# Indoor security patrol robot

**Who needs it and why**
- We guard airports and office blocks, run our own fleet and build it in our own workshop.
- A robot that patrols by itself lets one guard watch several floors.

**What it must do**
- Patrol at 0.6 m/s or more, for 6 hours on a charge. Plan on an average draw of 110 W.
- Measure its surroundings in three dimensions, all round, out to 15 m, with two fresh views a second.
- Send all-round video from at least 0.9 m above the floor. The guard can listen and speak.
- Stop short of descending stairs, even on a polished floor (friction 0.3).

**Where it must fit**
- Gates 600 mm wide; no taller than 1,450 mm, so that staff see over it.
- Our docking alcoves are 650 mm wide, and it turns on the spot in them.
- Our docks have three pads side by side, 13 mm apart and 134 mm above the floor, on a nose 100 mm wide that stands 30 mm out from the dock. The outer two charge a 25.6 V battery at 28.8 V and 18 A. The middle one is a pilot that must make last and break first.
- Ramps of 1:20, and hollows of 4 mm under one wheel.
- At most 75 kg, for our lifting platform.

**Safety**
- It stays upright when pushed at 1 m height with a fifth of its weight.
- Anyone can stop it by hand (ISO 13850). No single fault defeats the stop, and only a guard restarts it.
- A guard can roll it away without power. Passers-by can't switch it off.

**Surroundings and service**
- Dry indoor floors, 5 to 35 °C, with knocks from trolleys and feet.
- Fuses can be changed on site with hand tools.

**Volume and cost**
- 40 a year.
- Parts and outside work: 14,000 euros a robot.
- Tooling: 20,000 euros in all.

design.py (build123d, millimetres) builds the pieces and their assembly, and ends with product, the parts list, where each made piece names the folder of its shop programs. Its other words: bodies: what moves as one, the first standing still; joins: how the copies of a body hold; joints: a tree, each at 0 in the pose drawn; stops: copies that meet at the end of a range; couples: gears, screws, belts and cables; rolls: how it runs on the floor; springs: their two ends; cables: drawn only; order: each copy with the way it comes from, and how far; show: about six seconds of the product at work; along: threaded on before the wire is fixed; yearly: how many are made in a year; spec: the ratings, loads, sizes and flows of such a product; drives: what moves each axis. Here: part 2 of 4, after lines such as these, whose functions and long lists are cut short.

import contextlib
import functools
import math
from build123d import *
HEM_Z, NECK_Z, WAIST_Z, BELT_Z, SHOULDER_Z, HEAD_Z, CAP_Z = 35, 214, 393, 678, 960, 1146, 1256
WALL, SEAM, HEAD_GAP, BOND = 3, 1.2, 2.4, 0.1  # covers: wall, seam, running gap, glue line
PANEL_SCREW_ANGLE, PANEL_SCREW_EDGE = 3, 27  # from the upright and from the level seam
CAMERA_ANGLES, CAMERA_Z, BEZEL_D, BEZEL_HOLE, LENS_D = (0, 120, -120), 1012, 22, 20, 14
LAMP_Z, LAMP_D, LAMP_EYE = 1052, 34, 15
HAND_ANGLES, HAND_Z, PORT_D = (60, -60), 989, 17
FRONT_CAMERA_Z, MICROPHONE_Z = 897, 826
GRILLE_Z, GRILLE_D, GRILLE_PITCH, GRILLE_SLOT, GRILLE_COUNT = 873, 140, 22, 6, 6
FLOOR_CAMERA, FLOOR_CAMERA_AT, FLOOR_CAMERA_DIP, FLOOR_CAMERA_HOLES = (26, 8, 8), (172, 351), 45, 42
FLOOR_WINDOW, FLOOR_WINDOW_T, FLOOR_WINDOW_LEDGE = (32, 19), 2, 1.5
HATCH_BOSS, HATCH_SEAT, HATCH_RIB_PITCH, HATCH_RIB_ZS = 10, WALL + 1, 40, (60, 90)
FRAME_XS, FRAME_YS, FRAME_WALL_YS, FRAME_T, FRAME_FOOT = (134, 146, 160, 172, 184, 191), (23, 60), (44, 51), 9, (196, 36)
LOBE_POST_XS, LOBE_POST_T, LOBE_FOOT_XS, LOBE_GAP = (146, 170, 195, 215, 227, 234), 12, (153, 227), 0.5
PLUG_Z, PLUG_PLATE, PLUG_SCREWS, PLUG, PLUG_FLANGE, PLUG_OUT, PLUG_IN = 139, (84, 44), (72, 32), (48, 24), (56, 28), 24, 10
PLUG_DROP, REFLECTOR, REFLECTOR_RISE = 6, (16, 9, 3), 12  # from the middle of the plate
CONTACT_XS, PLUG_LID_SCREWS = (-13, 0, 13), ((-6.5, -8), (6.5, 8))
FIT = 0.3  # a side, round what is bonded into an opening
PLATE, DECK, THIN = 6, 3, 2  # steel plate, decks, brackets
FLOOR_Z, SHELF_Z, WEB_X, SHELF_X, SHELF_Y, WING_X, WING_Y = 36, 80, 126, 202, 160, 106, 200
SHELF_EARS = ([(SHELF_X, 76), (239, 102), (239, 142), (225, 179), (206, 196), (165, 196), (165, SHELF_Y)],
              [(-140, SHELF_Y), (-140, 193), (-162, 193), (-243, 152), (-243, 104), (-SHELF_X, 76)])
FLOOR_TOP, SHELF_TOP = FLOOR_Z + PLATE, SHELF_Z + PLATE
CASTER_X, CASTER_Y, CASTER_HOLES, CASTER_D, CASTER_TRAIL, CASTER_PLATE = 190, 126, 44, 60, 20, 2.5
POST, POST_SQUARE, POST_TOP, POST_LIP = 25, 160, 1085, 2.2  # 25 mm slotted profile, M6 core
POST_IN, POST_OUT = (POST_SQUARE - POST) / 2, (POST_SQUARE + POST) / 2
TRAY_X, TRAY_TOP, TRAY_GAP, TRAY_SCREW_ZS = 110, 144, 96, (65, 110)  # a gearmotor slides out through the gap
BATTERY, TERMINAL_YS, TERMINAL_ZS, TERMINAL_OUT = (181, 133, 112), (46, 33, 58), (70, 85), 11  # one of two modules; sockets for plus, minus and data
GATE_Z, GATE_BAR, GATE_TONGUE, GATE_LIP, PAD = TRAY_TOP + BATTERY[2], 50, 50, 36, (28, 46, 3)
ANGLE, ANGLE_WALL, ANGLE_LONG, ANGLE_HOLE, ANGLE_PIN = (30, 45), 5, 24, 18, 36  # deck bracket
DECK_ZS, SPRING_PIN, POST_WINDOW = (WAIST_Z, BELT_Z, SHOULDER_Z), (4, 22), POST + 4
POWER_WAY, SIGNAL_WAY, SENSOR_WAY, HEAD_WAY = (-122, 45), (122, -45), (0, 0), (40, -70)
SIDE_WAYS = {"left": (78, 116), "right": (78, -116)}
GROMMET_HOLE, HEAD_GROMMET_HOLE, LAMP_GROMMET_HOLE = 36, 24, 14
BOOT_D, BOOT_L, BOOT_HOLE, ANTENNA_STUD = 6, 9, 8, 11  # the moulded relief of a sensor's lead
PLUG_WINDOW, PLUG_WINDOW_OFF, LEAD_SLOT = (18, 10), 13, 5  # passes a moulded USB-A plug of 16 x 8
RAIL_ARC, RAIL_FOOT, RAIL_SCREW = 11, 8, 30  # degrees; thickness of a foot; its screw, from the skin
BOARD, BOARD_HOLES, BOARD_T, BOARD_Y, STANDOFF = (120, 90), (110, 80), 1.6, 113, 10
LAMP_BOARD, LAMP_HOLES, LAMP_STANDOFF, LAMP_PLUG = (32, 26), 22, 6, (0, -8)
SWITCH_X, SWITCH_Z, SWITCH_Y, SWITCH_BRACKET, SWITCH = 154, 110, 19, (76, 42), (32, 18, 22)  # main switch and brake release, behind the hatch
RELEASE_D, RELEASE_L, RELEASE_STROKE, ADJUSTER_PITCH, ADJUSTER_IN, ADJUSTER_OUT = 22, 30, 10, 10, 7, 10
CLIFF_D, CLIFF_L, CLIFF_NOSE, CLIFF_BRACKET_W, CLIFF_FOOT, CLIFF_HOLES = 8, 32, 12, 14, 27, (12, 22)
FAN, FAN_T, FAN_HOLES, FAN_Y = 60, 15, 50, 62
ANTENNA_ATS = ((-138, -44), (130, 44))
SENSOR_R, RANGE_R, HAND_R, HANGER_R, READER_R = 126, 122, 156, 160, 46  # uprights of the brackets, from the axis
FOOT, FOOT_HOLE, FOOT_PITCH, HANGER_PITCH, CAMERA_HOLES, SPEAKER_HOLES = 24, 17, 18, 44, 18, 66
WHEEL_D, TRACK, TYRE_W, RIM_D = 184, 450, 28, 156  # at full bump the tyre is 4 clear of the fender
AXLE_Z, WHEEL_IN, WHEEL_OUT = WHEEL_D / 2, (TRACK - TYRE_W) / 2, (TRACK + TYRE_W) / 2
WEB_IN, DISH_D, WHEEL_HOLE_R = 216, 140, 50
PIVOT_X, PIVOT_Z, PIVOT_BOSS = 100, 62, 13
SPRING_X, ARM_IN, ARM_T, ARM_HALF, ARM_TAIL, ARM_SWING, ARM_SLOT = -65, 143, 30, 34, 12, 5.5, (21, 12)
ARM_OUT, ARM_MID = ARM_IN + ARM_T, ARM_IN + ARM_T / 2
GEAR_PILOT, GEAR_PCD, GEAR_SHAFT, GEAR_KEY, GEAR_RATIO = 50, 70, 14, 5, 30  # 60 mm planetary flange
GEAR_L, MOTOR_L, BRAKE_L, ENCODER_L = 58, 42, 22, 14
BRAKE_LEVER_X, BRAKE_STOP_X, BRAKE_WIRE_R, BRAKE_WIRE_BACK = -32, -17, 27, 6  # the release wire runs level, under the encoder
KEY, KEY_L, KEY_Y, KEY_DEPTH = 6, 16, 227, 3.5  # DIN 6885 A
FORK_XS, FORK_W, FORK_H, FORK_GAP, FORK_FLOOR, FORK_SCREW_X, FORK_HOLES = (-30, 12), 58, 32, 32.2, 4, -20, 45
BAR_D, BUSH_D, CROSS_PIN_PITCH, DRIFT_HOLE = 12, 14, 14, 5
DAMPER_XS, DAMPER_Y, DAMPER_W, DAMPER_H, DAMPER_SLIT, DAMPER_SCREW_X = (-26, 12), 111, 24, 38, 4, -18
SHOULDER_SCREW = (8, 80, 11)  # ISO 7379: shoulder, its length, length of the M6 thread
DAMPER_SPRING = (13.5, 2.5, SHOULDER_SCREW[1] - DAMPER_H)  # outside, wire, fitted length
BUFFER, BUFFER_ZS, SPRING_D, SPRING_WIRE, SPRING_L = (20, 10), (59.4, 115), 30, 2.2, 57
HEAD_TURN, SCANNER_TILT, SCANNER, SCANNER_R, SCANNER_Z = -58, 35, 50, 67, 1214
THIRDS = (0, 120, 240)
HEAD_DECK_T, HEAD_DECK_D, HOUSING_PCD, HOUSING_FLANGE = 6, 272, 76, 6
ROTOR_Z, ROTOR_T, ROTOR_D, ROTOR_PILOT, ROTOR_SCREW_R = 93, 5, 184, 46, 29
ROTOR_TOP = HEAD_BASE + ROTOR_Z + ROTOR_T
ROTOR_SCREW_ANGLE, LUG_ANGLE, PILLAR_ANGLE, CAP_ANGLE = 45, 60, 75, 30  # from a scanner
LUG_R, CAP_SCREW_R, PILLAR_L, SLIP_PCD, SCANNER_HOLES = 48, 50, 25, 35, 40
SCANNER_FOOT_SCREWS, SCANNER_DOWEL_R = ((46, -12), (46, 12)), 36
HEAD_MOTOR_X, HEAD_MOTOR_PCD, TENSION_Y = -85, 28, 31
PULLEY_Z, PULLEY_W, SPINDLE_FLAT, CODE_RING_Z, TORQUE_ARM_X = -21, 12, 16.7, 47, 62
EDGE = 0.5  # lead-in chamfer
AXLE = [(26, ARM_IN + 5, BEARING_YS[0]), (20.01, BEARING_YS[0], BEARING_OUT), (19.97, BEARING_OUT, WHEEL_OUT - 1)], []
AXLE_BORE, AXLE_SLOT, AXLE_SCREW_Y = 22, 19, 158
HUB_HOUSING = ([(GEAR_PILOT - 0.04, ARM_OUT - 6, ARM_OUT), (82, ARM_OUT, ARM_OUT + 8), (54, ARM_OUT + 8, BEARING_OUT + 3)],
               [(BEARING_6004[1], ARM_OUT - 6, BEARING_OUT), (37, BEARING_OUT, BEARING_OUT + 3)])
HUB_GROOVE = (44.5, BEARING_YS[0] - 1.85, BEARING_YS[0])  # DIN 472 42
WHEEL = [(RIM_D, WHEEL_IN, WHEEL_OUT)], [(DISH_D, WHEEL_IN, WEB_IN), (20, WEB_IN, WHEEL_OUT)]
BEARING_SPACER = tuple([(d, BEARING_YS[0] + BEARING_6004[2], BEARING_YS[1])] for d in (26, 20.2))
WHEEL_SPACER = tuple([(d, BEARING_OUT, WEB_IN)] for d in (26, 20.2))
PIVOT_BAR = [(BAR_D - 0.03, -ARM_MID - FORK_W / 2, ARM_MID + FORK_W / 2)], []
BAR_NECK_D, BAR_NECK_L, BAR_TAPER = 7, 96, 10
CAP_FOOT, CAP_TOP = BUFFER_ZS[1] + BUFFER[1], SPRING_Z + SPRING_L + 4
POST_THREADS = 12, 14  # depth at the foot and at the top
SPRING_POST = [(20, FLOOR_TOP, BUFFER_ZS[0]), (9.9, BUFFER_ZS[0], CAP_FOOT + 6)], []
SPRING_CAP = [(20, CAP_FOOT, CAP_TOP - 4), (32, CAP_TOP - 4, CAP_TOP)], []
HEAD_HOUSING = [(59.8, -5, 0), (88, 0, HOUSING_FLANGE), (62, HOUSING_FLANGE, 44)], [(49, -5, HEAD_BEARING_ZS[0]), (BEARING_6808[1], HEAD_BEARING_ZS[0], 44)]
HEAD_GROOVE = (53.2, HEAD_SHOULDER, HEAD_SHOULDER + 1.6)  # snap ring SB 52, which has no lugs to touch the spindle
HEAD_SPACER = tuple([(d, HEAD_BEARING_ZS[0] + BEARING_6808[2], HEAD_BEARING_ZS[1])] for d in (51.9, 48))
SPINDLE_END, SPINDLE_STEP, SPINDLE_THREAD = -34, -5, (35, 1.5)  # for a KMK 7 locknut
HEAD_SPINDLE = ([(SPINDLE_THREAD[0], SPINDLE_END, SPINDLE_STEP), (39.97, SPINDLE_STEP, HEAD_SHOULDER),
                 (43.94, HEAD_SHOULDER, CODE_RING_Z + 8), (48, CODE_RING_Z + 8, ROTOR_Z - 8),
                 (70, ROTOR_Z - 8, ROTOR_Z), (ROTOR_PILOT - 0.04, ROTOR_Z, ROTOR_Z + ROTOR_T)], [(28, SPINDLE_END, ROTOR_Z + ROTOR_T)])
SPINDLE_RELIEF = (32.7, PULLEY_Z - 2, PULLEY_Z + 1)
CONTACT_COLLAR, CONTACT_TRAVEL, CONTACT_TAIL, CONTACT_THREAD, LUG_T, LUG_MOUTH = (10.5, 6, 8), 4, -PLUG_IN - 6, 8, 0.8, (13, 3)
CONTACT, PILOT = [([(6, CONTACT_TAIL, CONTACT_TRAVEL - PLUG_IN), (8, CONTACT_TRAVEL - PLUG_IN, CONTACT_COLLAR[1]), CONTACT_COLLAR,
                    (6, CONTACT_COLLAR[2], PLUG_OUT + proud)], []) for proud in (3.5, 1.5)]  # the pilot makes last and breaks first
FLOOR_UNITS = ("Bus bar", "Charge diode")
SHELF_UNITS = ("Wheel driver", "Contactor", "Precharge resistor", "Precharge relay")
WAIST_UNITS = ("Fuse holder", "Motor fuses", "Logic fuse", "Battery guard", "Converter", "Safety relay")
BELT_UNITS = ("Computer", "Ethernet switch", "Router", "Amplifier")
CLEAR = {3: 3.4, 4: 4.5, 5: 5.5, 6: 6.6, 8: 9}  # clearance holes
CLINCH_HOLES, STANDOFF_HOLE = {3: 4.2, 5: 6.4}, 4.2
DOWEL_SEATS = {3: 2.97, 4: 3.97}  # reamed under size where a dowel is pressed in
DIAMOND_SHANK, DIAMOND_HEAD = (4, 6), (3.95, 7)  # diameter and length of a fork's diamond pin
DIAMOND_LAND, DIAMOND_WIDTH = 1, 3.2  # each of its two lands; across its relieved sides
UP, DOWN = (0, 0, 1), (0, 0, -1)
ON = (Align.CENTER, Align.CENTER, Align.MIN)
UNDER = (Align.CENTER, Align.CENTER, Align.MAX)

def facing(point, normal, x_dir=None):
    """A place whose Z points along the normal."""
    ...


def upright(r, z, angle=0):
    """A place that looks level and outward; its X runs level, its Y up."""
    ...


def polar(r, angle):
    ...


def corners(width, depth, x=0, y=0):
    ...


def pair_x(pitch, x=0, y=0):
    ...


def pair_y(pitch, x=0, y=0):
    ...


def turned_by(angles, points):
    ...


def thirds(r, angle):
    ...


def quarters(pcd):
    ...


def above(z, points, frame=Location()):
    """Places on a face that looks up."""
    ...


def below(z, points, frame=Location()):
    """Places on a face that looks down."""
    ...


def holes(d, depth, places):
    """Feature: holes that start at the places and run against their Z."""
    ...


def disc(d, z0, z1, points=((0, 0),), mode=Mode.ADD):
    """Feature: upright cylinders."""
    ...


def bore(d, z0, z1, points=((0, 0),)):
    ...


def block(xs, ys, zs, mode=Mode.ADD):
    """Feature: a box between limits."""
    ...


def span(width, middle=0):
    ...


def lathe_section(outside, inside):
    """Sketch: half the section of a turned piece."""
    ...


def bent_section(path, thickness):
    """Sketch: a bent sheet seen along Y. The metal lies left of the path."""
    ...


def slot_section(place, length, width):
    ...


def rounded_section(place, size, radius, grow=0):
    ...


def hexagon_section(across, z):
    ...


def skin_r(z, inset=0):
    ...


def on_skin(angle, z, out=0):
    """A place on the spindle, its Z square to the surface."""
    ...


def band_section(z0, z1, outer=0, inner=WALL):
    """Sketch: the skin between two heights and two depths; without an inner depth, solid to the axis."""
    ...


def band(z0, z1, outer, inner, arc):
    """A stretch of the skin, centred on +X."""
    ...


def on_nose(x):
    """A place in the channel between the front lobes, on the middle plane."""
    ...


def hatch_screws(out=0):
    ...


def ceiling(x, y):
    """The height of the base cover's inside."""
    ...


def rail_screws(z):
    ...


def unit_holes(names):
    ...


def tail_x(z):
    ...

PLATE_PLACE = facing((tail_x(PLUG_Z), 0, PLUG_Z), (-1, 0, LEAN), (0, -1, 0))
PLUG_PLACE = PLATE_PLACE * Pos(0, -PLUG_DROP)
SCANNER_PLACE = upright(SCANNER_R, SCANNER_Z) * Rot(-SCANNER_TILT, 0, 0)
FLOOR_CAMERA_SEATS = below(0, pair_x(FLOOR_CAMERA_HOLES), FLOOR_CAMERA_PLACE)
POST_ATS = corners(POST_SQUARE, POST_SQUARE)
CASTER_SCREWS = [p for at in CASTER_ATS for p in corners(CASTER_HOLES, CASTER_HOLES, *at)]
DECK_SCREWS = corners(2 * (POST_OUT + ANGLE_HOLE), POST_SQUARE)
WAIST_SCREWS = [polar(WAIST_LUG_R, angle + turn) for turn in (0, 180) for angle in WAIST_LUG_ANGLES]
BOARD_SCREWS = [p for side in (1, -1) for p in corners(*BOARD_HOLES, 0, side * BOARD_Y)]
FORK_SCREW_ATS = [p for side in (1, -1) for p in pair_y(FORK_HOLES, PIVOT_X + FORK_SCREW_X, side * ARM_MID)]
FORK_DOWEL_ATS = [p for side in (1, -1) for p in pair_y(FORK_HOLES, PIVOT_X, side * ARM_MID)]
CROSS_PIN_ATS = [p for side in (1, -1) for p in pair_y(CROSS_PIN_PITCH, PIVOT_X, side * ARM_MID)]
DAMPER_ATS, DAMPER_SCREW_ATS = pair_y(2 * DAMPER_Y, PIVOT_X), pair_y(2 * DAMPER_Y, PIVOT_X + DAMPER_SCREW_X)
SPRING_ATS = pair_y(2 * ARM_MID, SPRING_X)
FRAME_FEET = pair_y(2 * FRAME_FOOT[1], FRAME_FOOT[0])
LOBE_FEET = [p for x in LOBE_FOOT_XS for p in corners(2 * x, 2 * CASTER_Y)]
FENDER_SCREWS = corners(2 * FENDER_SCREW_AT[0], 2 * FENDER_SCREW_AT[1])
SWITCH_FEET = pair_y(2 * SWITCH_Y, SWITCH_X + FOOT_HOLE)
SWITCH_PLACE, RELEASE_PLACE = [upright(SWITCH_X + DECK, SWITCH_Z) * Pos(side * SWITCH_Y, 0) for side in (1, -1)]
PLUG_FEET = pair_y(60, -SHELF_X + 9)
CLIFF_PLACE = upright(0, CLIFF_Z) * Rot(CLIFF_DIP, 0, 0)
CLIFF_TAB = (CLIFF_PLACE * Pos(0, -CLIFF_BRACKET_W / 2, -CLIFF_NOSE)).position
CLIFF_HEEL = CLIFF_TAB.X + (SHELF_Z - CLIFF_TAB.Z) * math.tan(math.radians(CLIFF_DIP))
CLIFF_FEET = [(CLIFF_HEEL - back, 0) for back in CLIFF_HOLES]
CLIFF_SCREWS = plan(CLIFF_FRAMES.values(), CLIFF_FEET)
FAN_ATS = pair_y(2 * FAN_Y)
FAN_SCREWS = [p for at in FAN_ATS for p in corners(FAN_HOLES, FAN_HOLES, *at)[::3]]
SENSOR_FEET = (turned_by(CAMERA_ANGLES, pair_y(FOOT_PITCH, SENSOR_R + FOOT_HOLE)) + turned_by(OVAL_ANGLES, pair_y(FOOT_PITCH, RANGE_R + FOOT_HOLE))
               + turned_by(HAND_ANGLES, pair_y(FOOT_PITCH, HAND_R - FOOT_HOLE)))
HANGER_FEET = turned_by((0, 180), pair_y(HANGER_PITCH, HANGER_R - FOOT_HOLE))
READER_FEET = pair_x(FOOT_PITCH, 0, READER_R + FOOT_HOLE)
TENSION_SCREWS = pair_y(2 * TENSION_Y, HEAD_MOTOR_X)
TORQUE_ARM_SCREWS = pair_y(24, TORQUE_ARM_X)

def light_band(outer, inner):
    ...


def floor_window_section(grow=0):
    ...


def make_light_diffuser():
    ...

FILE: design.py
def make_front_diffuser():
    """Two bosses aim the floor camera, and a rebate takes its window."""
    with BuildPart() as bosses:
        with Locations(*FLOOR_CAMERA_SEATS):
            Cylinder(4, 2 * FLOOR_CAMERA[2], align=UNDER)
        add(light_band(WALL, None), mode=Mode.INTERSECT)
    with BuildPart() as part:
        add([make_light_diffuser(), bosses.part])
        extrude(floor_window_section(), 40, mode=Mode.SUBTRACT)
        add(floor_pane(FLOOR_WINDOW_LEDGE, -1, FLOOR_WINDOW_T + BOND), mode=Mode.SUBTRACT)
        holes(4, 6, FLOOR_CAMERA_SEATS)
    return part.part


def floor_pane(grow, outer, inner):
    with BuildPart() as part:
        add(light_band(outer, inner))
        extrude(floor_window_section(grow), 40, mode=Mode.INTERSECT)
    return part.part


def make_floor_window():
    """Flush in the diffuser, of its tint, and clear to infrared."""
    return floor_pane(FLOOR_WINDOW_LEDGE - FIT / 2, 0, FLOOR_WINDOW_T)


def seam_rail(z0, z1):
    """Stands between two decks behind an upright seam. One panel is bonded to two rails on the bench, against their ribs,
    and comes off with them; the next is screwed to them."""
    low, high, depth = z0 + DECK / 2, z1 - DECK / 2, WALL + BOND
    screws = [round(skin_r(z)) - RAIL_SCREW for z in (z0, z1)]
    with BuildPart() as part:
        add(band(low, high, depth, depth + 7, RAIL_ARC))
        extrude(band_section(low + RAIL_FOOT, high - RAIL_FOOT, 1.5, depth + 1), SEAM / 2 - BOND, both=True)
        for r, z in zip(screws, (low, high - RAIL_FOOT)):
            with BuildSketch(Plane.XZ):
                Polygon((r - 6, z), (skin_r(z) - 7, z), (skin_r(z + RAIL_FOOT) - 7, z + RAIL_FOOT), (r - 6, z + RAIL_FOOT),
                        (r - 7, z + RAIL_FOOT - 1), (r - 7, z + 1), align=None)
            extrude(amount=11, both=True)
        bore(5, low, low + RAIL_FOOT, [(screws[0], 0)])
        bore(CLEAR[4], high - RAIL_FOOT, high, [(screws[1], 0)])
        holes(5, 9, [on_skin(side * PANEL_SCREW_ANGLE, z, -2) for side in (1, -1) for z in (z0 + PANEL_SCREW_EDGE, z1 - PANEL_SCREW_EDGE)])
    return part.part


def make_lower_rail():
    return seam_rail(WAIST_Z, BELT_Z)


def make_upper_rail():
    return seam_rail(BELT_Z, SHOULDER_Z)


def make_shoulder_block():
    low, r = SHOULDER_Z + DECK / 2, round(skin_r(SHOULDER_Z)) - RAIL_SCREW
    with BuildPart() as part:
        add(band(low, low + 30, WALL + BOND, WALL + BOND + 7, 9))
        block((r - 7, skin_r(low) - 8), span(16), (low, low + RAIL_FOOT))
        bore(5, low, low + RAIL_FOOT, [(r, 0)])
    return part.part


def under_nose(xs, depth=0):
    """Length and height along the inside of the nose."""
    return [(p.X, p.Z) for p in ((on_nose(x) * Pos(0, 0, -WALL - BOND - depth)).position for x in xs)]


def make_hatch_frame():
    """Bonded behind the hatch's seam. Its inserts take the hatch's screws, and its feet hold the front of the base cover on the chassis."""
    with BuildPart() as part:
        with BuildSketch(Plane.XZ):
            with BuildLine():
                top, under = Spline(*under_nose(FRAME_XS)), Spline(*under_nose(FRAME_XS, FRAME_T))
                Line(top @ 0, under @ 0)
                Line(top @ 1, under @ 1)
            make_face()
        extrude(amount=FRAME_YS[1], both=True)
        block((FRAME_XS[1] - 2, SHELF_X), span(2 * FRAME_YS[0]), (SHELF_TOP, NECK_Z), Mode.SUBTRACT)
        crest = under_nose((*FRAME_XS[1:], SHELF_X), FRAME_T / 2)
        for side in (1, -1):
            with BuildSketch(Plane.XZ.offset(side * FRAME_WALL_YS[0])):
                Polygon((crest[0][0], SHELF_TOP), (SHELF_X, SHELF_TOP), *crest[::-1], align=None)
            extrude(amount=side * (FRAME_WALL_YS[1] - FRAME_WALL_YS[0]))
            block((FRAME_FOOT[0] - 14, SHELF_X), (side * (FRAME_FOOT[1] - 7), side * FRAME_WALL_YS[1]), (SHELF_TOP, SHELF_TOP + PLATE))
        holes(HATCH_BOSS + 2.5, HATCH_SEAT, hatch_screws())
        holes(4, FRAME_T, hatch_screws(-HATCH_SEAT))
        bore(CLEAR[5], SHELF_TOP, SHELF_TOP + PLATE, FRAME_FEET)
    return part.part


def lobe_post(end):
    """Stands over a caster, just under the cover, and takes a foot that treads on the lobe. Its X points outward."""
    crown = [(x, min(ceiling(end * x, y) for y in span(LOBE_POST_T, CASTER_Y)) - LOBE_GAP) for x in LOBE_POST_XS]
    with BuildPart() as part:
        with BuildSketch(Plane.XZ):
            with BuildLine():
                Spline(*crown)
                Polyline(crown[-1], (crown[-1][0], SHELF_TOP), (crown[0][0], SHELF_TOP), crown[0])
            make_face()
            with Locations((CASTER_X - 2, SHELF_TOP + 38)):
                Circle(27, mode=Mode.SUBTRACT)
        extrude(amount=LOBE_POST_T / 2, both=True)
        bore(5, SHELF_TOP, SHELF_TOP + 9, [(x, 0) for x in LOBE_FOOT_XS])
    return part.part


def make_front_lobe_post():
    return lobe_post(1)


def make_rear_lobe_post():
    return lobe_post(-1)


# ---- Charging plug

def make_plug_plate():
    with BuildPart() as part:
        extrude(rounded_section(Location(), PLUG_PLATE, 3), THIN)
        extrude(rounded_section(Pos(0, -PLUG_DROP), PLUG, 6, FIT), THIN, mode=Mode.SUBTRACT)
        bore(CLEAR[3], 0, THIN, corners(*PLUG_SCREWS))
    return part.part


def make_plug_block():
    pins = [(x, 0) for x in CONTACT_XS]
    with BuildPart() as part:
        extrude(rounded_section(Pos(0, 0, -PLUG_IN), PLUG, 6), PLUG_IN + PLUG_OUT)
        chamfer(part.edges().group_by(Axis.Z)[-1], 2)
        extrude(rounded_section(Pos(0, 0, -WALL), PLUG_FLANGE, 4), WALL)
        bore(6.6, -PLUG_IN, PLUG_OUT, pins)
        bore(CONTACT_COLLAR[0] + 0.7, -PLUG_IN, CONTACT_COLLAR[2], pins)
        bore(1.8, -PLUG_IN, -PLUG_IN + 7, PLUG_LID_SCREWS)
    return part.part


def make_plug_lid():
    with BuildPart() as part:
        extrude(rounded_section(Location(), PLUG, 6), THIN)
        bore(6.5, 0, THIN, [(x, 0) for x in CONTACT_XS])
        bore(2.5, 0, THIN, PLUG_LID_SCREWS)
    return part.part


def contact_pin(shape):
    with BuildPart() as part:
        revolve(lathe_section(*shape), Axis.Z)
        bore(3, CONTACT_TAIL, CONTACT_TAIL + CONTACT_THREAD)
    return part.part


def make_charge_contact():
    return contact_pin(CONTACT)


def make_pilot_contact():
    return contact_pin(PILOT)


CONTACT_SPRING = (CONTACT_COLLAR[0], 1.1, PLUG_IN + CONTACT_COLLAR[1])  # outside, wire, fitted length


def make_contact_spring():
    d, wire, length = CONTACT_SPRING
    return make_ring(d - 2 * wire, d, length)


PLUG_BRACKET_TOP = PLUG_Z + PLUG_PLATE[1] / 2
PLUG_BRACKET_PATH = [(tail_x(PLUG_BRACKET_TOP) + WALL + 0.05, PLUG_BRACKET_TOP), (tail_x(SHELF_TOP) + WALL + 0.05, SHELF_TOP), (-SHELF_X + 19, SHELF_TOP)]


def make_plug_bracket():
    """Open at the top: the plug and its leads rise with the base cover."""
    with BuildPart() as part:
        extrude(bent_section(PLUG_BRACKET_PATH, DECK), PLUG_PLATE[0] / 2, both=True)
        extrude(rounded_section(PLUG_PLACE * Pos(0, PLUG[1]), (PLUG[0], 3 * PLUG[1]), 6, 0.5), -8, mode=Mode.SUBTRACT)
        holes(3, 8, above(0, corners(*PLUG_SCREWS), PLATE_PLACE))
        bore(CLEAR[4], SHELF_TOP, SHELF_TOP + DECK, PLUG_FEET)
    return part.part


# ---- Chassis and frame

CHASSIS_PATH = [(-SHELF_X, SHELF_Z), (-WEB_X, SHELF_Z), (-WEB_X, FLOOR_Z), (WEB_X, FLOOR_Z), (WEB_X, SHELF_Z), (SHELF_X, SHELF_Z)]
TRAY_PATH = [(POST_IN, FLOOR_TOP + 1), (POST_IN, TRAY_TOP), (-POST_IN, TRAY_TOP), (-POST_IN, FLOOR_TOP + 1)]
TRAY_SCREWS = [facing((x, y, z), (-x, 0, 0), (0, -x, 0)) for z in TRAY_SCREW_ZS for x, y in corners(2 * (POST_IN - PLATE), POST_SQUARE)]
GATE_TOP = GATE_Z + BATTERY[2] + PAD[2] - 1  # squeezes its foam pad by a third
GATE_PATH = [(POST_OUT - GATE_LIP, GATE_TOP), (POST_OUT, GATE_TOP), (POST_OUT, GATE_Z - GATE_BAR / 2)]


def make_chassis():
    """A low floor for drives and posts, and a raised shelf at each end over the casters.
    Its cut edges are drawn square; they are rounded to 1 before powder coating."""
    with BuildPart() as part:
        extrude(bent_section(CHASSIS_PATH, PLATE), SHELF_Y, both=True)
        with BuildSketch(Plane.XY.offset(SHELF_Z)) as ears:
            for outline in SHELF_EARS:
                Polygon(*outline, align=None)
            fillet(ears.vertices().filter_by(lambda v: abs(v.X) > SHELF_X or v.Y > SHELF_Y), 6)
            mirror(about=Plane.XZ)
        extrude(amount=PLATE, dir=UP)
        extrude(rounded_section(Pos(0, 0, FLOOR_Z), (2 * WING_X, 2 * WING_Y), 4), PLATE)
        bore(CLEAR[6], FLOOR_Z, FLOOR_TOP, POST_ATS + FORK_SCREW_ATS + SPRING_ATS)
        bore(4, FLOOR_Z, FLOOR_TOP, FORK_DOWEL_ATS + FENDER_SCREWS)
        bore(CLEAR[4], FLOOR_Z, FLOOR_TOP, unit_holes(FLOOR_UNITS) + DAMPER_ATS)
        bore(6, FLOOR_Z, FLOOR_TOP, DAMPER_SCREW_ATS)
        bore(DRIFT_HOLE, FLOOR_Z, FLOOR_TOP, CROSS_PIN_ATS)
        for x in (-75, -55, 55, 75):  # air inlet
            extrude(slot_section(Pos(x, 0, FLOOR_Z) * Rot(0, 0, 90), 90, 8), PLATE, mode=Mode.SUBTRACT)
        for place in above(FLOOR_Z, pair_y(2 * ARM_OUT + 8)):  # clears the hub's flange at full droop
            extrude(slot_section(place, 50, 14), PLATE, mode=Mode.SUBTRACT)
        bore(CLINCH_HOLES[5], SHELF_Z, SHELF_TOP, CASTER_SCREWS)
        bore(CLEAR[4], SHELF_Z, SHELF_TOP, unit_holes(SHELF_UNITS) + LOBE_FEET)
        bore(CLEAR[3], SHELF_Z, SHELF_TOP, CLIFF_SCREWS)
        bore(5, SHELF_Z, SHELF_TOP, FRAME_FEET)
        bore(4, SHELF_Z, SHELF_TOP, PLUG_FEET + SWITCH_FEET)
    return part.part


CLIFF_BRACKET_PATH = [(CLIFF_TAB.X, CLIFF_TAB.Z), (CLIFF_HEEL, SHELF_Z), (CLIFF_HEEL - CLIFF_FOOT, SHELF_Z)]
SWITCH_BRACKET_PATH = [(SWITCH_X, SHELF_TOP + SWITCH_BRACKET[1]), (SWITCH_X, SHELF_TOP), (SWITCH_X + FOOT, SHELF_TOP)]


def make_cliff_bracket():
    with BuildPart() as part:
        extrude(bent_section(CLIFF_BRACKET_PATH, THIN), CLIFF_BRACKET_W / 2, both=True)
        holes(CLIFF_D + 0.3, CLIFF_L, [CLIFF_PLACE])
        bore(3, SHELF_Z - THIN, SHELF_Z, CLIFF_FEET)
    return part.part


def make_switch_bracket():
    with BuildPart() as part:
        extrude(bent_section(SWITCH_BRACKET_PATH, DECK), SWITCH_BRACKET[0] / 2, both=True)
        fillet(part.edges().filter_by(Axis.X).group_by(Axis.Z)[-1], 4)
        holes(12.5, DECK, [SWITCH_PLACE])
        holes(RELEASE_D + 0.3, DECK, [RELEASE_PLACE])  # 22 mm panel hole
        bore(CLEAR[4], SHELF_TOP, SHELF_TOP + DECK, SWITCH_FEET)
    return part.part


def make_battery_tray():
    """Bridges the motors; its four legs are the gussets of the posts. Its Y runs fore and aft."""
    with BuildPart() as part:
        extrude(bent_section(TRAY_PATH, PLATE), TRAY_X, both=True)
        for side in (1, -1):
            block((side * (POST_IN - 20), side * POST_IN), span(TRAY_GAP), (FLOOR_TOP, TRAY_TOP), Mode.SUBTRACT)
        block(span(2 * POST_IN), (-TRAY_X, BAR_D / 2 + 2 - PIVOT_X), (FLOOR_TOP, PIVOT_Z + BAR_D), Mode.SUBTRACT)  # passes the pivot bar
        holes(CLEAR[5], PLATE, TRAY_SCREWS)
    return part.part


def make_battery_gate():
    """Bars both modules between two posts, on foam pads. Its height, and so the squeeze under its lip, is set in the posts' slots."""
    with BuildPart() as part:
        extrude(bent_section(GATE_PATH, DECK), GATE_TONGUE / 2, both=True)
        extrude(rounded_section(upright(POST_OUT, GATE_Z), (2 * POST_OUT, GATE_BAR), 4), DECK)
        holes(CLEAR[5], DECK, above(DECK, pair_x(POST_SQUARE), upright(POST_OUT, GATE_Z)))
    return part.part


def make_battery_pad():
    with BuildPart() as part:
        extrude(rounded_section(Location(), PAD[:2], 3), PAD[2])
    return part.part


def post_outline():
    """Corners of the slotted profile."""
    half, lip = POST / 2, POST / 2 - POST_LIP
    slot = [(half, 3.25), (lip, 3.25), (lip, 6.5), (lip - 1.8, 6.5), (5, 3)]
    side = [(half, 1 - half), *((x, -y) for x, y in slot), *slot[::-1], (half, half - 1)]
    return turned_by((0, 90, 180, 270), side)


POST_PINS = [upright(POST / 2, z - DECK / 2 - ANGLE_PIN - FLOOR_TOP) for z in DECK_ZS]  # cross holes that set the decks' heights


def make_post():
    length = POST_TOP - FLOOR_TOP
    with BuildPart() as part:
        with BuildSketch():
            Polygon(*post_outline(), align=None)
            Circle(2.5, mode=Mode.SUBTRACT)
        extrude(amount=length)
        holes(6, 20, above(length, [(0, 0)]) + below(0, [(0, 0)]))
        holes(SPRING_PIN[0], POST, POST_PINS)
    return part.part


def make_deck_bracket():
    """A length of steel angle: its X leg carries the deck, its Y leg lies on the post."""
    with BuildPart() as part:
        block((0, ANGLE[0]), (0, ANGLE_WALL), span(ANGLE_LONG))
        block((0, ANGLE_WALL), (0, ANGLE[1]), span(ANGLE_LONG))
        holes(5, ANGLE_WALL, [facing((ANGLE_HOLE, 0, 0), (0, -1, 0))])
        holes(CLEAR[5], ANGLE_WALL, [facing((0, ANGLE_HOLE, 0), (-1, 0, 0))])
        holes(SPRING_PIN[0], ANGLE_WALL, [facing((0, ANGLE_PIN, 0), (-1, 0, 0))])
    return part.part


def deck_section(z):
    """Sketch: what all decks share, with windows for the posts and ways for the two looms."""
    with BuildSketch() as sketch:
        Circle(round(skin_r(z)) - WALL - 2)
        with Locations(*POST_ATS):
            RectangleRounded(POST_WINDOW, POST_WINDOW, 2, mode=Mode.SUBTRACT)
        for d, points in ((CLEAR[5], DECK_SCREWS), (CLEAR[4], rail_screws(z)), (GROMMET_HOLE, [POWER_WAY, SIGNAL_WAY])):
            with Locations(*points):
                Circle(d / 2, mode=Mode.SUBTRACT)
    return sketch.sketch


def make_waist_deck():
    with BuildPart() as part:
        extrude(deck_section(WAIST_Z), DECK)
        bore(CLEAR[4], 0, DECK, WAIST_SCREWS + unit_holes(WAIST_UNITS))
        bore(STANDOFF_HOLE, 0, DECK, BOARD_SCREWS)
        bore(GROMMET_HOLE, 0, DECK, SIDE_WAYS.values())
        bore(56, 0, DECK, turned_by((0, 180), [(122, 20)]))  # air way
    return part.part


def make_belt_deck():
    with BuildPart() as part:
        extrude(deck_section(BELT_Z), DECK)
        bore(CLEAR[4], 0, DECK, unit_holes(BELT_UNITS))
        bore(80, 0, DECK, [(145, 22)])  # air way
    return part.part


def make_shoulder_deck():
    with BuildPart() as part:
        extrude(deck_section(SHOULDER_Z), DECK)
        bore(GROMMET_HOLE, 0, DECK, [SENSOR_WAY])
        bore(FAN - 4, 0, DECK, FAN_ATS)
        bore(CLEAR[6], 0, DECK, ANTENNA_ATS)
        bore(3, 0, DECK, SENSOR_FEET + HANGER_FEET + FAN_SCREWS)
    return part.part


def angle_path(height):
    """A bracket's upright stands at x = 0, and its foot points to +X."""
    return [(0, height), (0, 0), (FOOT, 0)]


def angle_bracket(height, width, pitch):
    with BuildPart() as part:
        extrude(bent_section(angle_path(height), THIN), width / 2, both=True)
        fillet(part.edges().filter_by(Axis.X).group_by(Axis.Z)[-1] + part.edges().filter_by(Axis.Z).group_by(Axis.X)[-1], 2)
        for place in above(0, pair_y(pitch, FOOT_HOLE)):  # sets the sensor to its window or code ring, 1 each way
            extrude(slot_section(place, CLEAR[3] + 2, CLEAR[3]), THIN, mode=Mode.SUBTRACT)
    return part.part


def sensor_seat(z, way=-1, slot=PLUG_WINDOW_OFF):
    """Feature: two screw holes and a keyhole. The plug goes through the window, above or below, and the lead slides along the slot."""
    holes(CLEAR[3], THIN, above(0, pair_x(CAMERA_HOLES), upright(THIN, z)))
    holes(BOOT_HOLE, THIN, [upright(THIN, z)])
    extrude(rounded_section(upright(0, z + way * PLUG_WINDOW_OFF), PLUG_WINDOW, 2), THIN, mode=Mode.SUBTRACT)
    block((0, THIN), span(LEAD_SLOT), (z, z + way * slot), Mode.SUBTRACT)


SHOULDER_TOP, SHOULDER_UNDER = SHOULDER_Z + DECK / 2, SHOULDER_Z - DECK / 2
SENSOR_BRACKET_H, HAND_BRACKET_H, READER_BRACKET_H = LAMP_Z + 9 - SHOULDER_TOP, HAND_Z + 8 - SHOULDER_TOP, CODE_RING_Z + 13
CHEST_HANGER_H, SPEAKER_HANGER_H = SHOULDER_UNDER - MICROPHONE_Z + 14, SHOULDER_UNDER - GRILLE_Z + 42


def make_sensor_bracket():
    """Carries a camera and its lamp, or a range sensor."""
    lamp = upright(THIN, LAMP_Z - SHOULDER_TOP)
    with BuildPart() as part:
        add(angle_bracket(SENSOR_BRACKET_H, 36, FOOT_PITCH))
        sensor_seat(CAMERA_Z - SHOULDER_TOP, 1, LAMP_Z + LAMP_PLUG[1] - CAMERA_Z)
        holes(STANDOFF_HOLE, THIN, above(0, pair_x(LAMP_HOLES), lamp))
        holes(LAMP_GROMMET_HOLE, THIN, [lamp * Pos(*LAMP_PLUG)])
    return part.part


def make_hand_bracket():
    with BuildPart() as part:
        add(angle_bracket(HAND_BRACKET_H, 28, FOOT_PITCH))
        sensor_seat(HAND_Z - SHOULDER_TOP)
    return part.part


def make_reader_bracket():
    with BuildPart() as part:
        add(angle_bracket(READER_BRACKET_H, 28, FOOT_PITCH))
        sensor_seat(CODE_RING_Z + 4)
    return part.part


def make_chest_hanger():
    with BuildPart() as part:
        add(angle_bracket(CHEST_HANGER_H, HANGER_PITCH + 10, HANGER_PITCH))
        bore(CLEAR[4], 0, THIN, pair_y(FOOT_PITCH, HANGER_R - SENSOR_R - FOOT_HOLE))  # room for the tips of the screws above
        sensor_seat(SHOULDER_UNDER - FRONT_CAMERA_Z)
        sensor_seat(SHOULDER_UNDER - MICROPHONE_Z)
    return part.part


def make_speaker_hanger():
    seat = upright(THIN, SHOULDER_UNDER - GRILLE_Z)
    with BuildPart() as part:
        add(angle_bracket(SPEAKER_HANGER_H - 10, HANGER_PITCH + 10, HANGER_PITCH))
        extrude(rounded_section(seat, (84, 84), 6), -THIN)
        holes(72, THIN, [seat])
        holes(CLINCH_HOLES[3], THIN, above(0, corners(SPEAKER_HOLES, SPEAKER_HOLES), seat))
    return part.part


def make_power_board():
    with BuildPart() as part:
        Box(*BOARD, BOARD_T, align=ON)
        bore(3.2, 0, BOARD_T, corners(*BOARD_HOLES))
    return part.part


def make_control_board():
    with BuildPart() as part:
        Box(*BOARD, BOARD_T, align=ON)
        bore(3.2, 0, BOARD_T, corners(*BOARD_HOLES))
    return part.part


def make_lamp_board():
    with BuildPart() as part:
        Box(*LAMP_BOARD, BOARD_T, align=ON)
        bore(3.2, 0, BOARD_T, pair_x(LAMP_HOLES))
    return part.part


# ---- Wheel drives: Z runs outward along the axle, X forward

AXLE_SCREW = upright(AXLE[0][0][0] / 2, AXLE_SCREW_Y, 90)
ARM_KEY_HOLES = [upright(ARM_HALF, AXLE_SCREW_Y - ARM_IN, angle) for angle in (90, -90)]

ARM_PIVOT = PIVOT_X, AXLE_Z - PIVOT_Z
ARM_PIN_HOLES = [facing((PIVOT_X, ARM_PIVOT[1] + PIVOT_BOSS, z), (0, 1, 0)) for z in span(CROSS_PIN_PITCH, ARM_T / 2)]
BAR_PIN_HOLES = [upright(BAR_D / 2, y, 90) for _, y in CROSS_PIN_ATS]


def arm_slot_section():
    return slot_section(facing((SPRING_X - 1, -ARM_TAIL / 2, ARM_T / 2), (0, -1, 0), (1, 0, 0)), *ARM_SLOT)


def make_drive_arm():
    """Its Y points down, on both sides of the robot."""
    nose, tail, (top, bottom) = PIVOT_X + PIVOT_BOSS, SPRING_X - 20, span(2 * PIVOT_BOSS, ARM_PIVOT[1])
    with BuildPart() as part:
        with BuildSketch() as outline:
            back = [(-ARM_HALF, ARM_HALF), (-ARM_HALF, ARM_TAIL / 2), (tail, ARM_TAIL / 2)]
            Polygon((ARM_HALF, -ARM_HALF), (nose, top), (nose, bottom), (PIVOT_X - 8, bottom), (ARM_HALF, ARM_HALF), *back, *((x, -y) for x, y in back[::-1]), align=None)
            fillet(outline.vertices().filter_by(lambda v: v.X > SPRING_X), 9)
            fillet(outline.vertices().group_by(Axis.X)[0], 2)
        extrude(amount=ARM_T)
        bore(GEAR_PILOT, 0, ARM_T)
        bore(BAR_D, 0, ARM_T, [ARM_PIVOT])
        chamfer(part.edges().filter_by(GeomType.CIRCLE).filter_by(lambda e: e.is_closed), EDGE)
        bore(CLEAR[5], 0, ARM_T, quarters(GEAR_PCD))
        extrude(arm_slot_section(), -ARM_TAIL, mode=Mode.SUBTRACT)
        holes(6, 12, ARM_KEY_HOLES)
        holes(SPRING_PIN[0], 3 * PIVOT_BOSS, ARM_PIN_HOLES)
    return part.part


FORK_BORE, DAMPER_BORE = [facing((0, width / 2, PIVOT_Z - FLOOR_TOP), (0, 1, 0)) for width in (FORK_W, DAMPER_W)]
FORK_BUSHES = [facing((0, y, PIVOT_Z - FLOOR_TOP), (0, -y, 0)) for y in span(FORK_GAP)]


def make_pivot_fork():
    with BuildPart() as part:
        block(FORK_XS, span(FORK_W), (0, FORK_H))
        block(FORK_XS, span(FORK_GAP), (FORK_FLOOR, FORK_H), Mode.SUBTRACT)
        chamfer(part.edges().filter_by(Axis.X).group_by(Axis.Z)[-1].sort_by(Axis.Y)[1:3], EDGE)
        holes(BUSH_D, FORK_W, [FORK_BORE])
        bore(DRIFT_HOLE, 0, FORK_FLOOR, pair_y(CROSS_PIN_PITCH))  # the cross pins are driven out downward
        holes(6, 14, below(0, pair_y(FORK_HOLES, FORK_SCREW_X)))
        holes(DOWEL_SEATS[4], 9, below(0, pair_y(FORK_HOLES)))
    return part.part


def make_pivot_bar():
    with BuildPart() as part:
        revolve(lathe_section(*PIVOT_BAR), Axis.Z)
        with BuildSketch(Plane.XZ):
            Polygon(*((BAR_D / 2, z) for z in span(BAR_NECK_L + 2 * BAR_TAPER)), *((BAR_NECK_D / 2, z) for z in span(-BAR_NECK_L)), align=None)
        revolve(axis=Axis.Z, mode=Mode.SUBTRACT)
        holes(SPRING_PIN[0], BAR_D, BAR_PIN_HOLES)
    return part.part


def make_damper():
    with BuildPart() as part:
        block(DAMPER_XS, span(DAMPER_W), (0, DAMPER_H))
        fillet(part.edges().filter_by(Axis.Y).group_by(Axis.Z)[-1].sort_by(Axis.X)[-1], DAMPER_XS[1])
        holes(BAR_D, DAMPER_W, [DAMPER_BORE])
        chamfer(part.edges().filter_by(GeomType.CIRCLE).filter_by(lambda e: e.is_closed), EDGE)
        block((DAMPER_XS[0], 0), span(DAMPER_W), span(DAMPER_SLIT, PIVOT_Z - FLOOR_TOP), Mode.SUBTRACT)
        bore(SHOULDER_SCREW[0] + 2 * FIT, 0, DAMPER_H, [(DAMPER_SCREW_X, 0)])
        bore(5, 0, 8)
    return part.part


def make_damper_spring():
    d, wire, length = DAMPER_SPRING
    return make_ring(d - 2 * wire, d, length)


def make_hub_housing():
    with BuildPart() as part:
        revolve(lathe_section(*HUB_HOUSING), Axis.Z)
        bore(*HUB_GROOVE)
        bore(CLEAR[5], ARM_OUT, ARM_OUT + 8, quarters(GEAR_PCD))
    return part.part


def key_seat_sections():
    """Sketches: the floors of the wheel's key seat and of the slot for the gearhead's key."""
    start = AXLE[0][0][1]
    return (slot_section(facing((10 - KEY_DEPTH, 0, KEY_Y), (1, 0, 0), UP), KEY_L, KEY - 0.03),
            slot_section(facing((GEAR_SHAFT / 2 - 1, 0, start + AXLE_SLOT / 2 - 2), (1, 0, 0), UP), AXLE_SLOT + 4, GEAR_KEY + 0.04))


def make_axle():
    start, end = AXLE[0][0][1], AXLE[0][-1][2]
    with BuildPart() as part:
        revolve(lathe_section(*AXLE).rotate(Axis.Z, 180), Axis.Z)
        bore(GEAR_SHAFT, start, start + AXLE_BORE)
        chamfer(part.edges().group_by(Axis.Z)[0].sort_by(SortBy.RADIUS)[0], EDGE)
        bore(8, end - 15, end)
        holes(4, 8, [AXLE_SCREW])
        for seat in key_seat_sections():
            extrude(seat, 10, mode=Mode.SUBTRACT)
    return part.part


KEYWAY_TOP = 12.8  # DIN 6885, from the axis


def make_wheel():
    with BuildPart() as part:
        revolve(lathe_section(*WHEEL), Axis.Z)
        block((0, KEYWAY_TOP), span(KEY + 0.03), (WEB_IN, WHEEL_OUT), Mode.SUBTRACT)
        bore(24, WEB_IN, WHEEL_OUT, [polar(WHEEL_HOLE_R, angle) for angle in range(30, 360, 60)])
    return part.part


def make_tyre():
    with BuildPart() as part:
        disc(WHEEL_D, *span(TYRE_W))
        fillet(part.edges().filter_by(GeomType.CIRCLE), 13)
        revolve(lathe_section([(RIM_D, *span(TYRE_W))], []), Axis.Z, mode=Mode.SUBTRACT)
    return part.part


def make_bearing_spacer():
    with BuildPart() as part:
        revolve(lathe_section(*BEARING_SPACER), Axis.Z)
    return part.part


def make_wheel_spacer():
    with BuildPart() as part:
        revolve(lathe_section(*WHEEL_SPACER), Axis.Z)
    return part.part


def make_wheel_washer():
    return make_ring(CLEAR[8], 34, PLATE)


def make_spring_post():
    top = SPRING_POST[0][-1][2]
    with BuildPart() as part:
        revolve(lathe_section(*SPRING_POST), Axis.Z)
        bore(6, FLOOR_TOP, FLOOR_TOP + POST_THREADS[0])
        bore(6, top - POST_THREADS[1], top)
    return part.part


def make_spring_cap():
    with BuildPart() as part:
        revolve(lathe_section(*SPRING_CAP), Axis.Z)
        bore(CLEAR[6], CAP_FOOT, CAP_TOP)
        bore(10, CAP_FOOT, SPRING_POST[0][-1][2])
    return part.part


def make_wheel_spring():
    return make_ring(SPRING_D - 2 * SPRING_WIRE, SPRING_D, SPRING_L)


# ---- Head drive

def make_head_deck():
    with BuildPart() as part:
        disc(HEAD_DECK_D, 0, HEAD_DECK_T)
        bore(60, 0, HEAD_DECK_T)
        bore(42, 0, HEAD_DECK_T, [(HEAD_MOTOR_X, 0)])
        bore(HEAD_GROMMET_HOLE, 0, HEAD_DECK_T, [HEAD_WAY])
        bore(36, 0, HEAD_DECK_T, pair_y(190, -30))  # air way
        bore(CLEAR[6], 0, HEAD_DECK_T, POST_ATS)
        bore(CLEAR[4], 0, HEAD_DECK_T, unit_holes(["Head driver"]))
        bore(4, 0, HEAD_DECK_T, quarters(HOUSING_PCD) + TENSION_SCREWS + TORQUE_ARM_SCREWS)
        bore(3, 0, HEAD_DECK_T, READER_FEET)
    return part.part


def make_head_housing():
    with BuildPart() as part:
        revolve(lathe_section(*HEAD_HOUSING), Axis.Z)
        bore(*HEAD_GROOVE)
        bore(CLEAR[4], 0, HOUSING_FLANGE, quarters(HOUSING_PCD))
    return part.part


def make_head_spacer():
    with BuildPart() as part:
        revolve(lathe_section(*HEAD_SPACER), Axis.Z)
    return part.part


SPINDLE_DOWEL, SCANNER_DOWELS = polar(ROTOR_SCREW_R, LUG_ANGLE), thirds(SCANNER_DOWEL_R, 0)


def make_head_spindle():
    top = ROTOR_Z + ROTOR_T
    with BuildPart() as part:
        revolve(lathe_section(*HEAD_SPINDLE).rotate(Axis.Z, 20), Axis.Z)
        with Locations((0, 0, SPINDLE_RELIEF[1])):
            add(make_ring(SPINDLE_RELIEF[0], 40, SPINDLE_RELIEF[2] - SPINDLE_RELIEF[1]), mode=Mode.SUBTRACT)
        block((SPINDLE_FLAT, 20), span(20), span(6, PULLEY_Z + PULLEY_W / 2), Mode.SUBTRACT)
        bore(4, ROTOR_Z - 8, ROTOR_Z, thirds(ROTOR_SCREW_R, ROTOR_SCREW_ANGLE))
        bore(DOWEL_SEATS[3], ROTOR_Z - 8, ROTOR_Z, [SPINDLE_DOWEL])
        bore(3, top - 8, top, thirds(SLIP_PCD / 2, 0))
    return part.part


ROTOR_WINDOWS = thirds(70, 30) + thirds(70, 90)


def make_rotor_plate():
    with BuildPart() as part:
        disc(ROTOR_D, 0, ROTOR_T)
        bore(ROTOR_PILOT, 0, ROTOR_T)
        bore(26, 0, ROTOR_T, ROTOR_WINDOWS)
        bore(CLEAR[4], 0, ROTOR_T, thirds(ROTOR_SCREW_R, ROTOR_SCREW_ANGLE))
        bore(4, 0, ROTOR_T, thirds(LUG_R, LUG_ANGLE) + turned_by(THIRDS, SCANNER_FOOT_SCREWS))
        bore(3, 0, ROTOR_T, thirds(ROTOR_SCREW_R, PILLAR_ANGLE) + [SPINDLE_DOWEL])
        bore(DOWEL_SEATS[3], 0, ROTOR_T, SCANNER_DOWELS)
    return part.part


SCANNER_HEEL = SCANNER_R + (SCANNER_Z - ROTOR_TOP) * math.tan(math.radians(SCANNER_TILT))
SCANNER_BRACKET_PATH = [(SCANNER_DOWEL_R - 7, ROTOR_TOP), (SCANNER_HEEL, ROTOR_TOP), tuple((SCANNER_PLACE * Pos(0, 20, 0)).position)[::2]]
SCANNER_SCREWS = pair_x(SCANNER_HOLES, 0, 8)


def make_scanner_bracket():
    with BuildPart() as part:
        extrude(bent_section(SCANNER_BRACKET_PATH, DECK), SCANNER / 2, both=True)
        holes(CLEAR[3], DECK, above(0, SCANNER_SCREWS, SCANNER_PLACE))
        bore(CLEAR[4], ROTOR_TOP, ROTOR_TOP + DECK, SCANNER_FOOT_SCREWS)
        bore(3, ROTOR_TOP, ROTOR_TOP + DECK, [(SCANNER_DOWEL_R, 0)])
    return part.part


def make_tension_plate():
    with BuildPart() as part:
        extrude(rounded_section(Location(), (44, 2 * TENSION_Y + 16), 5), DECK)
        bore(16.2, 0, DECK)
        bore(CLEAR[3], 0, DECK, quarters(HEAD_MOTOR_PCD))
        for place in above(0, pair_y(2 * TENSION_Y)):
            extrude(slot_section(place, 10, CLEAR[4]), DECK, mode=Mode.SUBTRACT)
    return part.part


def make_switch_plate():
    with BuildPart() as part:
        disc(2 * ROTOR_SCREW_R + 16, 0, THIN)
        bore(8, 0, THIN, thirds(ROTOR_SCREW_R, ROTOR_SCREW_ANGLE))  # pass the screws that hold the whole head
        bore(CLEAR[3], 0, THIN, thirds(ROTOR_SCREW_R, PILLAR_ANGLE))
        bore(CLEAR[4], 0, THIN, unit_holes(["Rotor switch"]))
    return part.part


SLIP_BODY, SLIP_STUB = 30, 10  # lengths of the slip ring's two parts


def make_torque_arm():
    """Reaches under the pulley and up the spindle: it holds the slip ring's stator by its two flats, and guides the leads."""
    low, stub = SPINDLE_END - 10, ROTOR_Z + ROTOR_T - SLIP_BODY - SLIP_STUB
    with BuildPart() as part:
        disc(15, low, stub + 8)
        block((0, TORQUE_ARM_X + 5), span(12), (low, low + 6))
        block(span(10, TORQUE_ARM_X), span(12), (low, -HEAD_DECK_T))
        block(span(12, TORQUE_ARM_X), span(36), (-HEAD_DECK_T - 4, -HEAD_DECK_T))
        bore(CLEAR[4], -HEAD_DECK_T - 4, -HEAD_DECK_T, TORQUE_ARM_SCREWS)
        bore(8, low, stub)
        with BuildSketch(Plane.XY.offset(stub - 1)):
            Circle(5.2)
            Rectangle(8.4, 12, mode=Mode.INTERSECT)
        extrude(amount=9, mode=Mode.SUBTRACT)
    return part.part


# ---- Bought parts

def make_ring(inside, outside, length):
    with BuildPart() as part:
        disc(outside, 0, length)
        bore(inside, 0, length)
    return part.part


def make_race(inside, outside, length):
    with BuildPart() as part:
        add(make_ring(inside, outside, length))
        chamfer(part.edges().filter_by(GeomType.CIRCLE), 0.3)
    return part.part


def make_button_screw(d, length):
    head, high, key = {3: (5.7, 1.65, 2), 4: (7.6, 2.2, 2.5), 5: (9.5, 2.75, 3), 6: (10.5, 3.3, 4), 8: (14, 4.4, 5)}[d]
    with BuildPart() as part:
        with BuildSketch(Plane.XZ):
            with BuildLine():
                shank = Polyline((0.62 * key, high), (0, high), (0, -length), (0.4 * d, -length), (d / 2, 0.1 * d - length), (d / 2, 0), (head / 2, 0), (head / 2, 0.15 * high))
                RadiusArc(shank @ 0, shank @ 1, 0.7 * head)
            make_face()
        revolve(axis=Axis.Z)
        extrude(hexagon_section(key, high), -0.6 * high, mode=Mode.SUBTRACT)
    return part.part


def make_security_screw(d, length):
    """A pin in its socket keeps a plain key out."""
    with BuildPart() as part:
        add(make_button_screw(d, length))
        disc(d / 4, 0, d / 2)
    return part.part


def make_cap_screw(d, length):
    head, key = {3: (5.5, 2.5), 4: (7, 3), 5: (8.5, 4), 6: (10, 5)}[d]
    with BuildPart() as part:
        disc(head, 0, d)
        disc(d, -length, 0)
        extrude(hexagon_section(key, d), -0.55 * d, mode=Mode.SUBTRACT)
    return part.part


def make_set_screw(d, length):
    with BuildPart() as part:
        disc(d, -length, 0)
        chamfer(part.edges().sort_by(Axis.Z)[0], 0.12 * d)
        extrude(hexagon_section(d / 2, 0), -d / 2, mode=Mode.SUBTRACT)
    return part.part


def make_tapping_screw():
    with BuildPart() as part:
        with BuildSketch(Plane.XZ):
            Polygon((0, -6.5), (0.2, -6.5), (1.1, -4.7), (1.1, 0), (2.1, 0), (2.1, 1.1), (1.4, 1.8), (0, 1.8), align=None)
        revolve(axis=Axis.Z)
    return part.part


def make_nut(d, across, high):
    with BuildPart() as part:
        extrude(hexagon_section(across, 0), high)
        bore(d, 0, high)
    return part.part


def make_insert(d, length):
    with BuildPart() as part:
        disc(d + 1, -length, 0)
        bore(d, -length, 0)
    return part.part


def make_clinch_nut(d, outside, high):
    with BuildPart() as part:
        disc(outside, 0, high)
        disc(CLINCH_HOLES[d], -0.9, 0)
        bore(d, -0.9, high)
    return part.part


def make_slot_nut():
    with BuildPart() as part:
        with BuildSketch(Plane.XZ):
            Polygon((6, 0), (-6, 0), (-6, -1.8), (-3.8, -4), (3.8, -4), (6, -1.8), align=None)
        extrude(amount=7, both=True)
        bore(5, -4, 0)
    return part.part


def make_dowel(d, length):
    with BuildPart() as part:
        disc(d, 0, length)
        chamfer(part.edges().filter_by(GeomType.CIRCLE), 0.1 * d)
    return part.part


def make_diamond_pin():
    """Its head bears on two lands, along X, and is relieved along Y."""
    (head_d, head_l), (shank_d, shank_l) = DIAMOND_HEAD, DIAMOND_SHANK
    land_x = math.sqrt(head_d ** 2 - DIAMOND_LAND ** 2) / 2
    with BuildPart() as part:
        disc(head_d, 0, head_l)
        disc(shank_d, head_l, head_l + shank_l)
        rims = part.edges().filter_by(GeomType.CIRCLE).sort_by(Axis.Z)
        chamfer([rims[0], rims[-1]], 0.1 * shank_d)
        with BuildSketch():
            Polygon((-land_x, DIAMOND_LAND / 2), (0, DIAMOND_WIDTH / 2), (land_x, DIAMOND_LAND / 2), (head_d, head_d), (-head_d, head_d), align=None)
            mirror(about=Plane.XZ)
        extrude(amount=head_l, dir=UP, mode=Mode.SUBTRACT)
    return part.part


def make_shoulder_screw():
    d, length, threaded = SHOULDER_SCREW
    with BuildPart() as part:
        disc(6, -threaded, 0)
        disc(d, 0, length)
        disc(13, length, length + 5.5)
        extrude(hexagon_section(4, length + 5.5), -3.3, mode=Mode.SUBTRACT)
    return part.part


def make_circlip(groove, width, thickness):
    with BuildPart() as part:
        add(make_ring(groove - 2 * width, groove, thickness))
        block((0, groove), span(9), (0, thickness), Mode.SUBTRACT)
    return part.part


def make_key():
    with BuildPart() as part:
        extrude(slot_section(Location(), KEY_L, KEY), KEY)
    return part.part


def make_pivot_bush():
    with BuildPart() as part:
        disc(20, 0, 1)
        disc(BUSH_D + 0.04, -11, 0)
        bore(BAR_D + 0.02, -11, 1)
    return part.part


def make_pillar():
    with BuildPart() as part:
        extrude(hexagon_section(5.5, 0), PILLAR_L)
        disc(3, -4.5, 0)
        bore(3, PILLAR_L - 8, PILLAR_L)
    return part.part


def make_grommet(hole, wall):
    with BuildPart() as part:
        disc(hole + 4, -1.5, 0)
        disc(hole, 0, wall)
        disc(hole + 4, wall, wall + 1.5)
        bore(hole - 4, -1.5, wall + 1.5)
    return part.part


def make_gearhead():
    """The gearmotor's parts count from its flange, toward -Z."""
    with BuildPart() as part:
        extrude(rounded_section(Location(), (62, 62), 5), -12)
        disc(60, -GEAR_L, -12)
        disc(GEAR_PILOT - 0.03, 0, 3)
        bore(48, -GEAR_L, -16)
        bore(17.1, -16, 3)
        bore(5, -12, 0, quarters(GEAR_PCD))
    return part.part


def make_planet_carrier():
    with BuildPart() as part:
        disc(44, -42, -16.1)
        disc(18.8, -54, -42, thirds(14.5, 0))
        disc(17, -16.1, 4)
        disc(GEAR_SHAFT - 0.02, 4, 25)
        extrude(slot_section(facing((4, 0, 15), (1, 0, 0), UP), 16, GEAR_KEY), GEAR_KEY)
    return part.part


def make_motor_stator():
    back = -GEAR_L - MOTOR_L
    with BuildPart() as part:
        disc(60, back, -GEAR_L)
        block((28, 35), span(14), span(14, back + 9))
        bore(31, back + 5, -GEAR_L - 5)
        bore(8.06, back, -GEAR_L)
    return part.part


def make_motor_rotor():
    """Sun pinion, magnets, brake disc and code wheel on one shaft."""
    back = -GEAR_L - MOTOR_L
    with BuildPart() as part:
        disc(8, back - BRAKE_L - 8, -GEAR_L + 0.1)
        disc(10, -GEAR_L + 0.1, -43)
        disc(30, back + 5.1, -GEAR_L - 5.1)
        disc(44, back - 4, back - 1)
        disc(30, back - BRAKE_L - 7, back - BRAKE_L - 6)
    return part.part


def make_motor_brake():
    front = -GEAR_L - MOTOR_L
    back = front - BRAKE_L
    with BuildPart() as part:
        disc(56, back, front)
        block((26, 35), span(10), span(10, front - BRAKE_L / 2))
        for side in (1, -1):  # release lever and sheath stop, for either hand of mounting
            ys = (side * 13, side * (BRAKE_WIRE_R + 3.5))
            block((BRAKE_LEVER_X, BRAKE_STOP_X), ys, (back, back + 3))
            for x in (BRAKE_LEVER_X, BRAKE_STOP_X - 2):
                block((x, x + 2), ys, (back - BRAKE_WIRE_BACK - 4, back))
        bore(46, front - 4.2, front)
        bore(10, back, front)
    return part.part


def make_motor_encoder():
    front = -GEAR_L - MOTOR_L - BRAKE_L
    with BuildPart() as part:
        disc(42, front - ENCODER_L, front)
        block((19, 35), span(12), span(8, front - ENCODER_L / 2))
        bore(33, front - 10, front)
    return part.part


def make_caster_plate():
    with BuildPart() as part:
        extrude(rounded_section(Pos(0, 0, SHELF_Z), (58, 58), 6), -CASTER_PLATE)
        disc(44, SHELF_Z - 9, SHELF_Z - CASTER_PLATE)
        disc(10, SHELF_Z - 16, SHELF_Z - 9)
        disc(16, SHELF_Z - 18, SHELF_Z - 15.1)
        bore(CLEAR[5], SHELF_Z - CASTER_PLATE, SHELF_Z, corners(CASTER_HOLES, CASTER_HOLES))
    return part.part


def make_caster_fork():
    with BuildPart() as part:
        with BuildSketch(Plane.XZ) as cheek:
            Polygon((16, SHELF_Z - 14), (-17, SHELF_Z - 14), (-CASTER_TRAIL - 10, CASTER_D / 2 - 8), (-CASTER_TRAIL + 6, CASTER_D / 2 - 8), align=None)
            fillet(cheek.vertices().group_by(Axis.Y)[0], 6)
        extrude(amount=14, both=True)
        block(span(80), span(22.4), (0, SHELF_Z), Mode.SUBTRACT)
        disc(46, SHELF_Z - 15, SHELF_Z - 9.05)
        bore(10.1, SHELF_Z - 15, SHELF_Z)
        with Locations((-CASTER_TRAIL, 0, CASTER_D / 2)):
            Cylinder(4, 32, rotation=(90, 0, 0))
    return part.part


def make_caster_wheel():
    with BuildPart() as part:
        disc(CASTER_D, *span(22))
        fillet(part.edges().filter_by(GeomType.CIRCLE), 5)
        bore(8.1, *span(22))
    return part.part


TERMINAL_X = -BATTERY[0] / 2 - TERMINAL_OUT
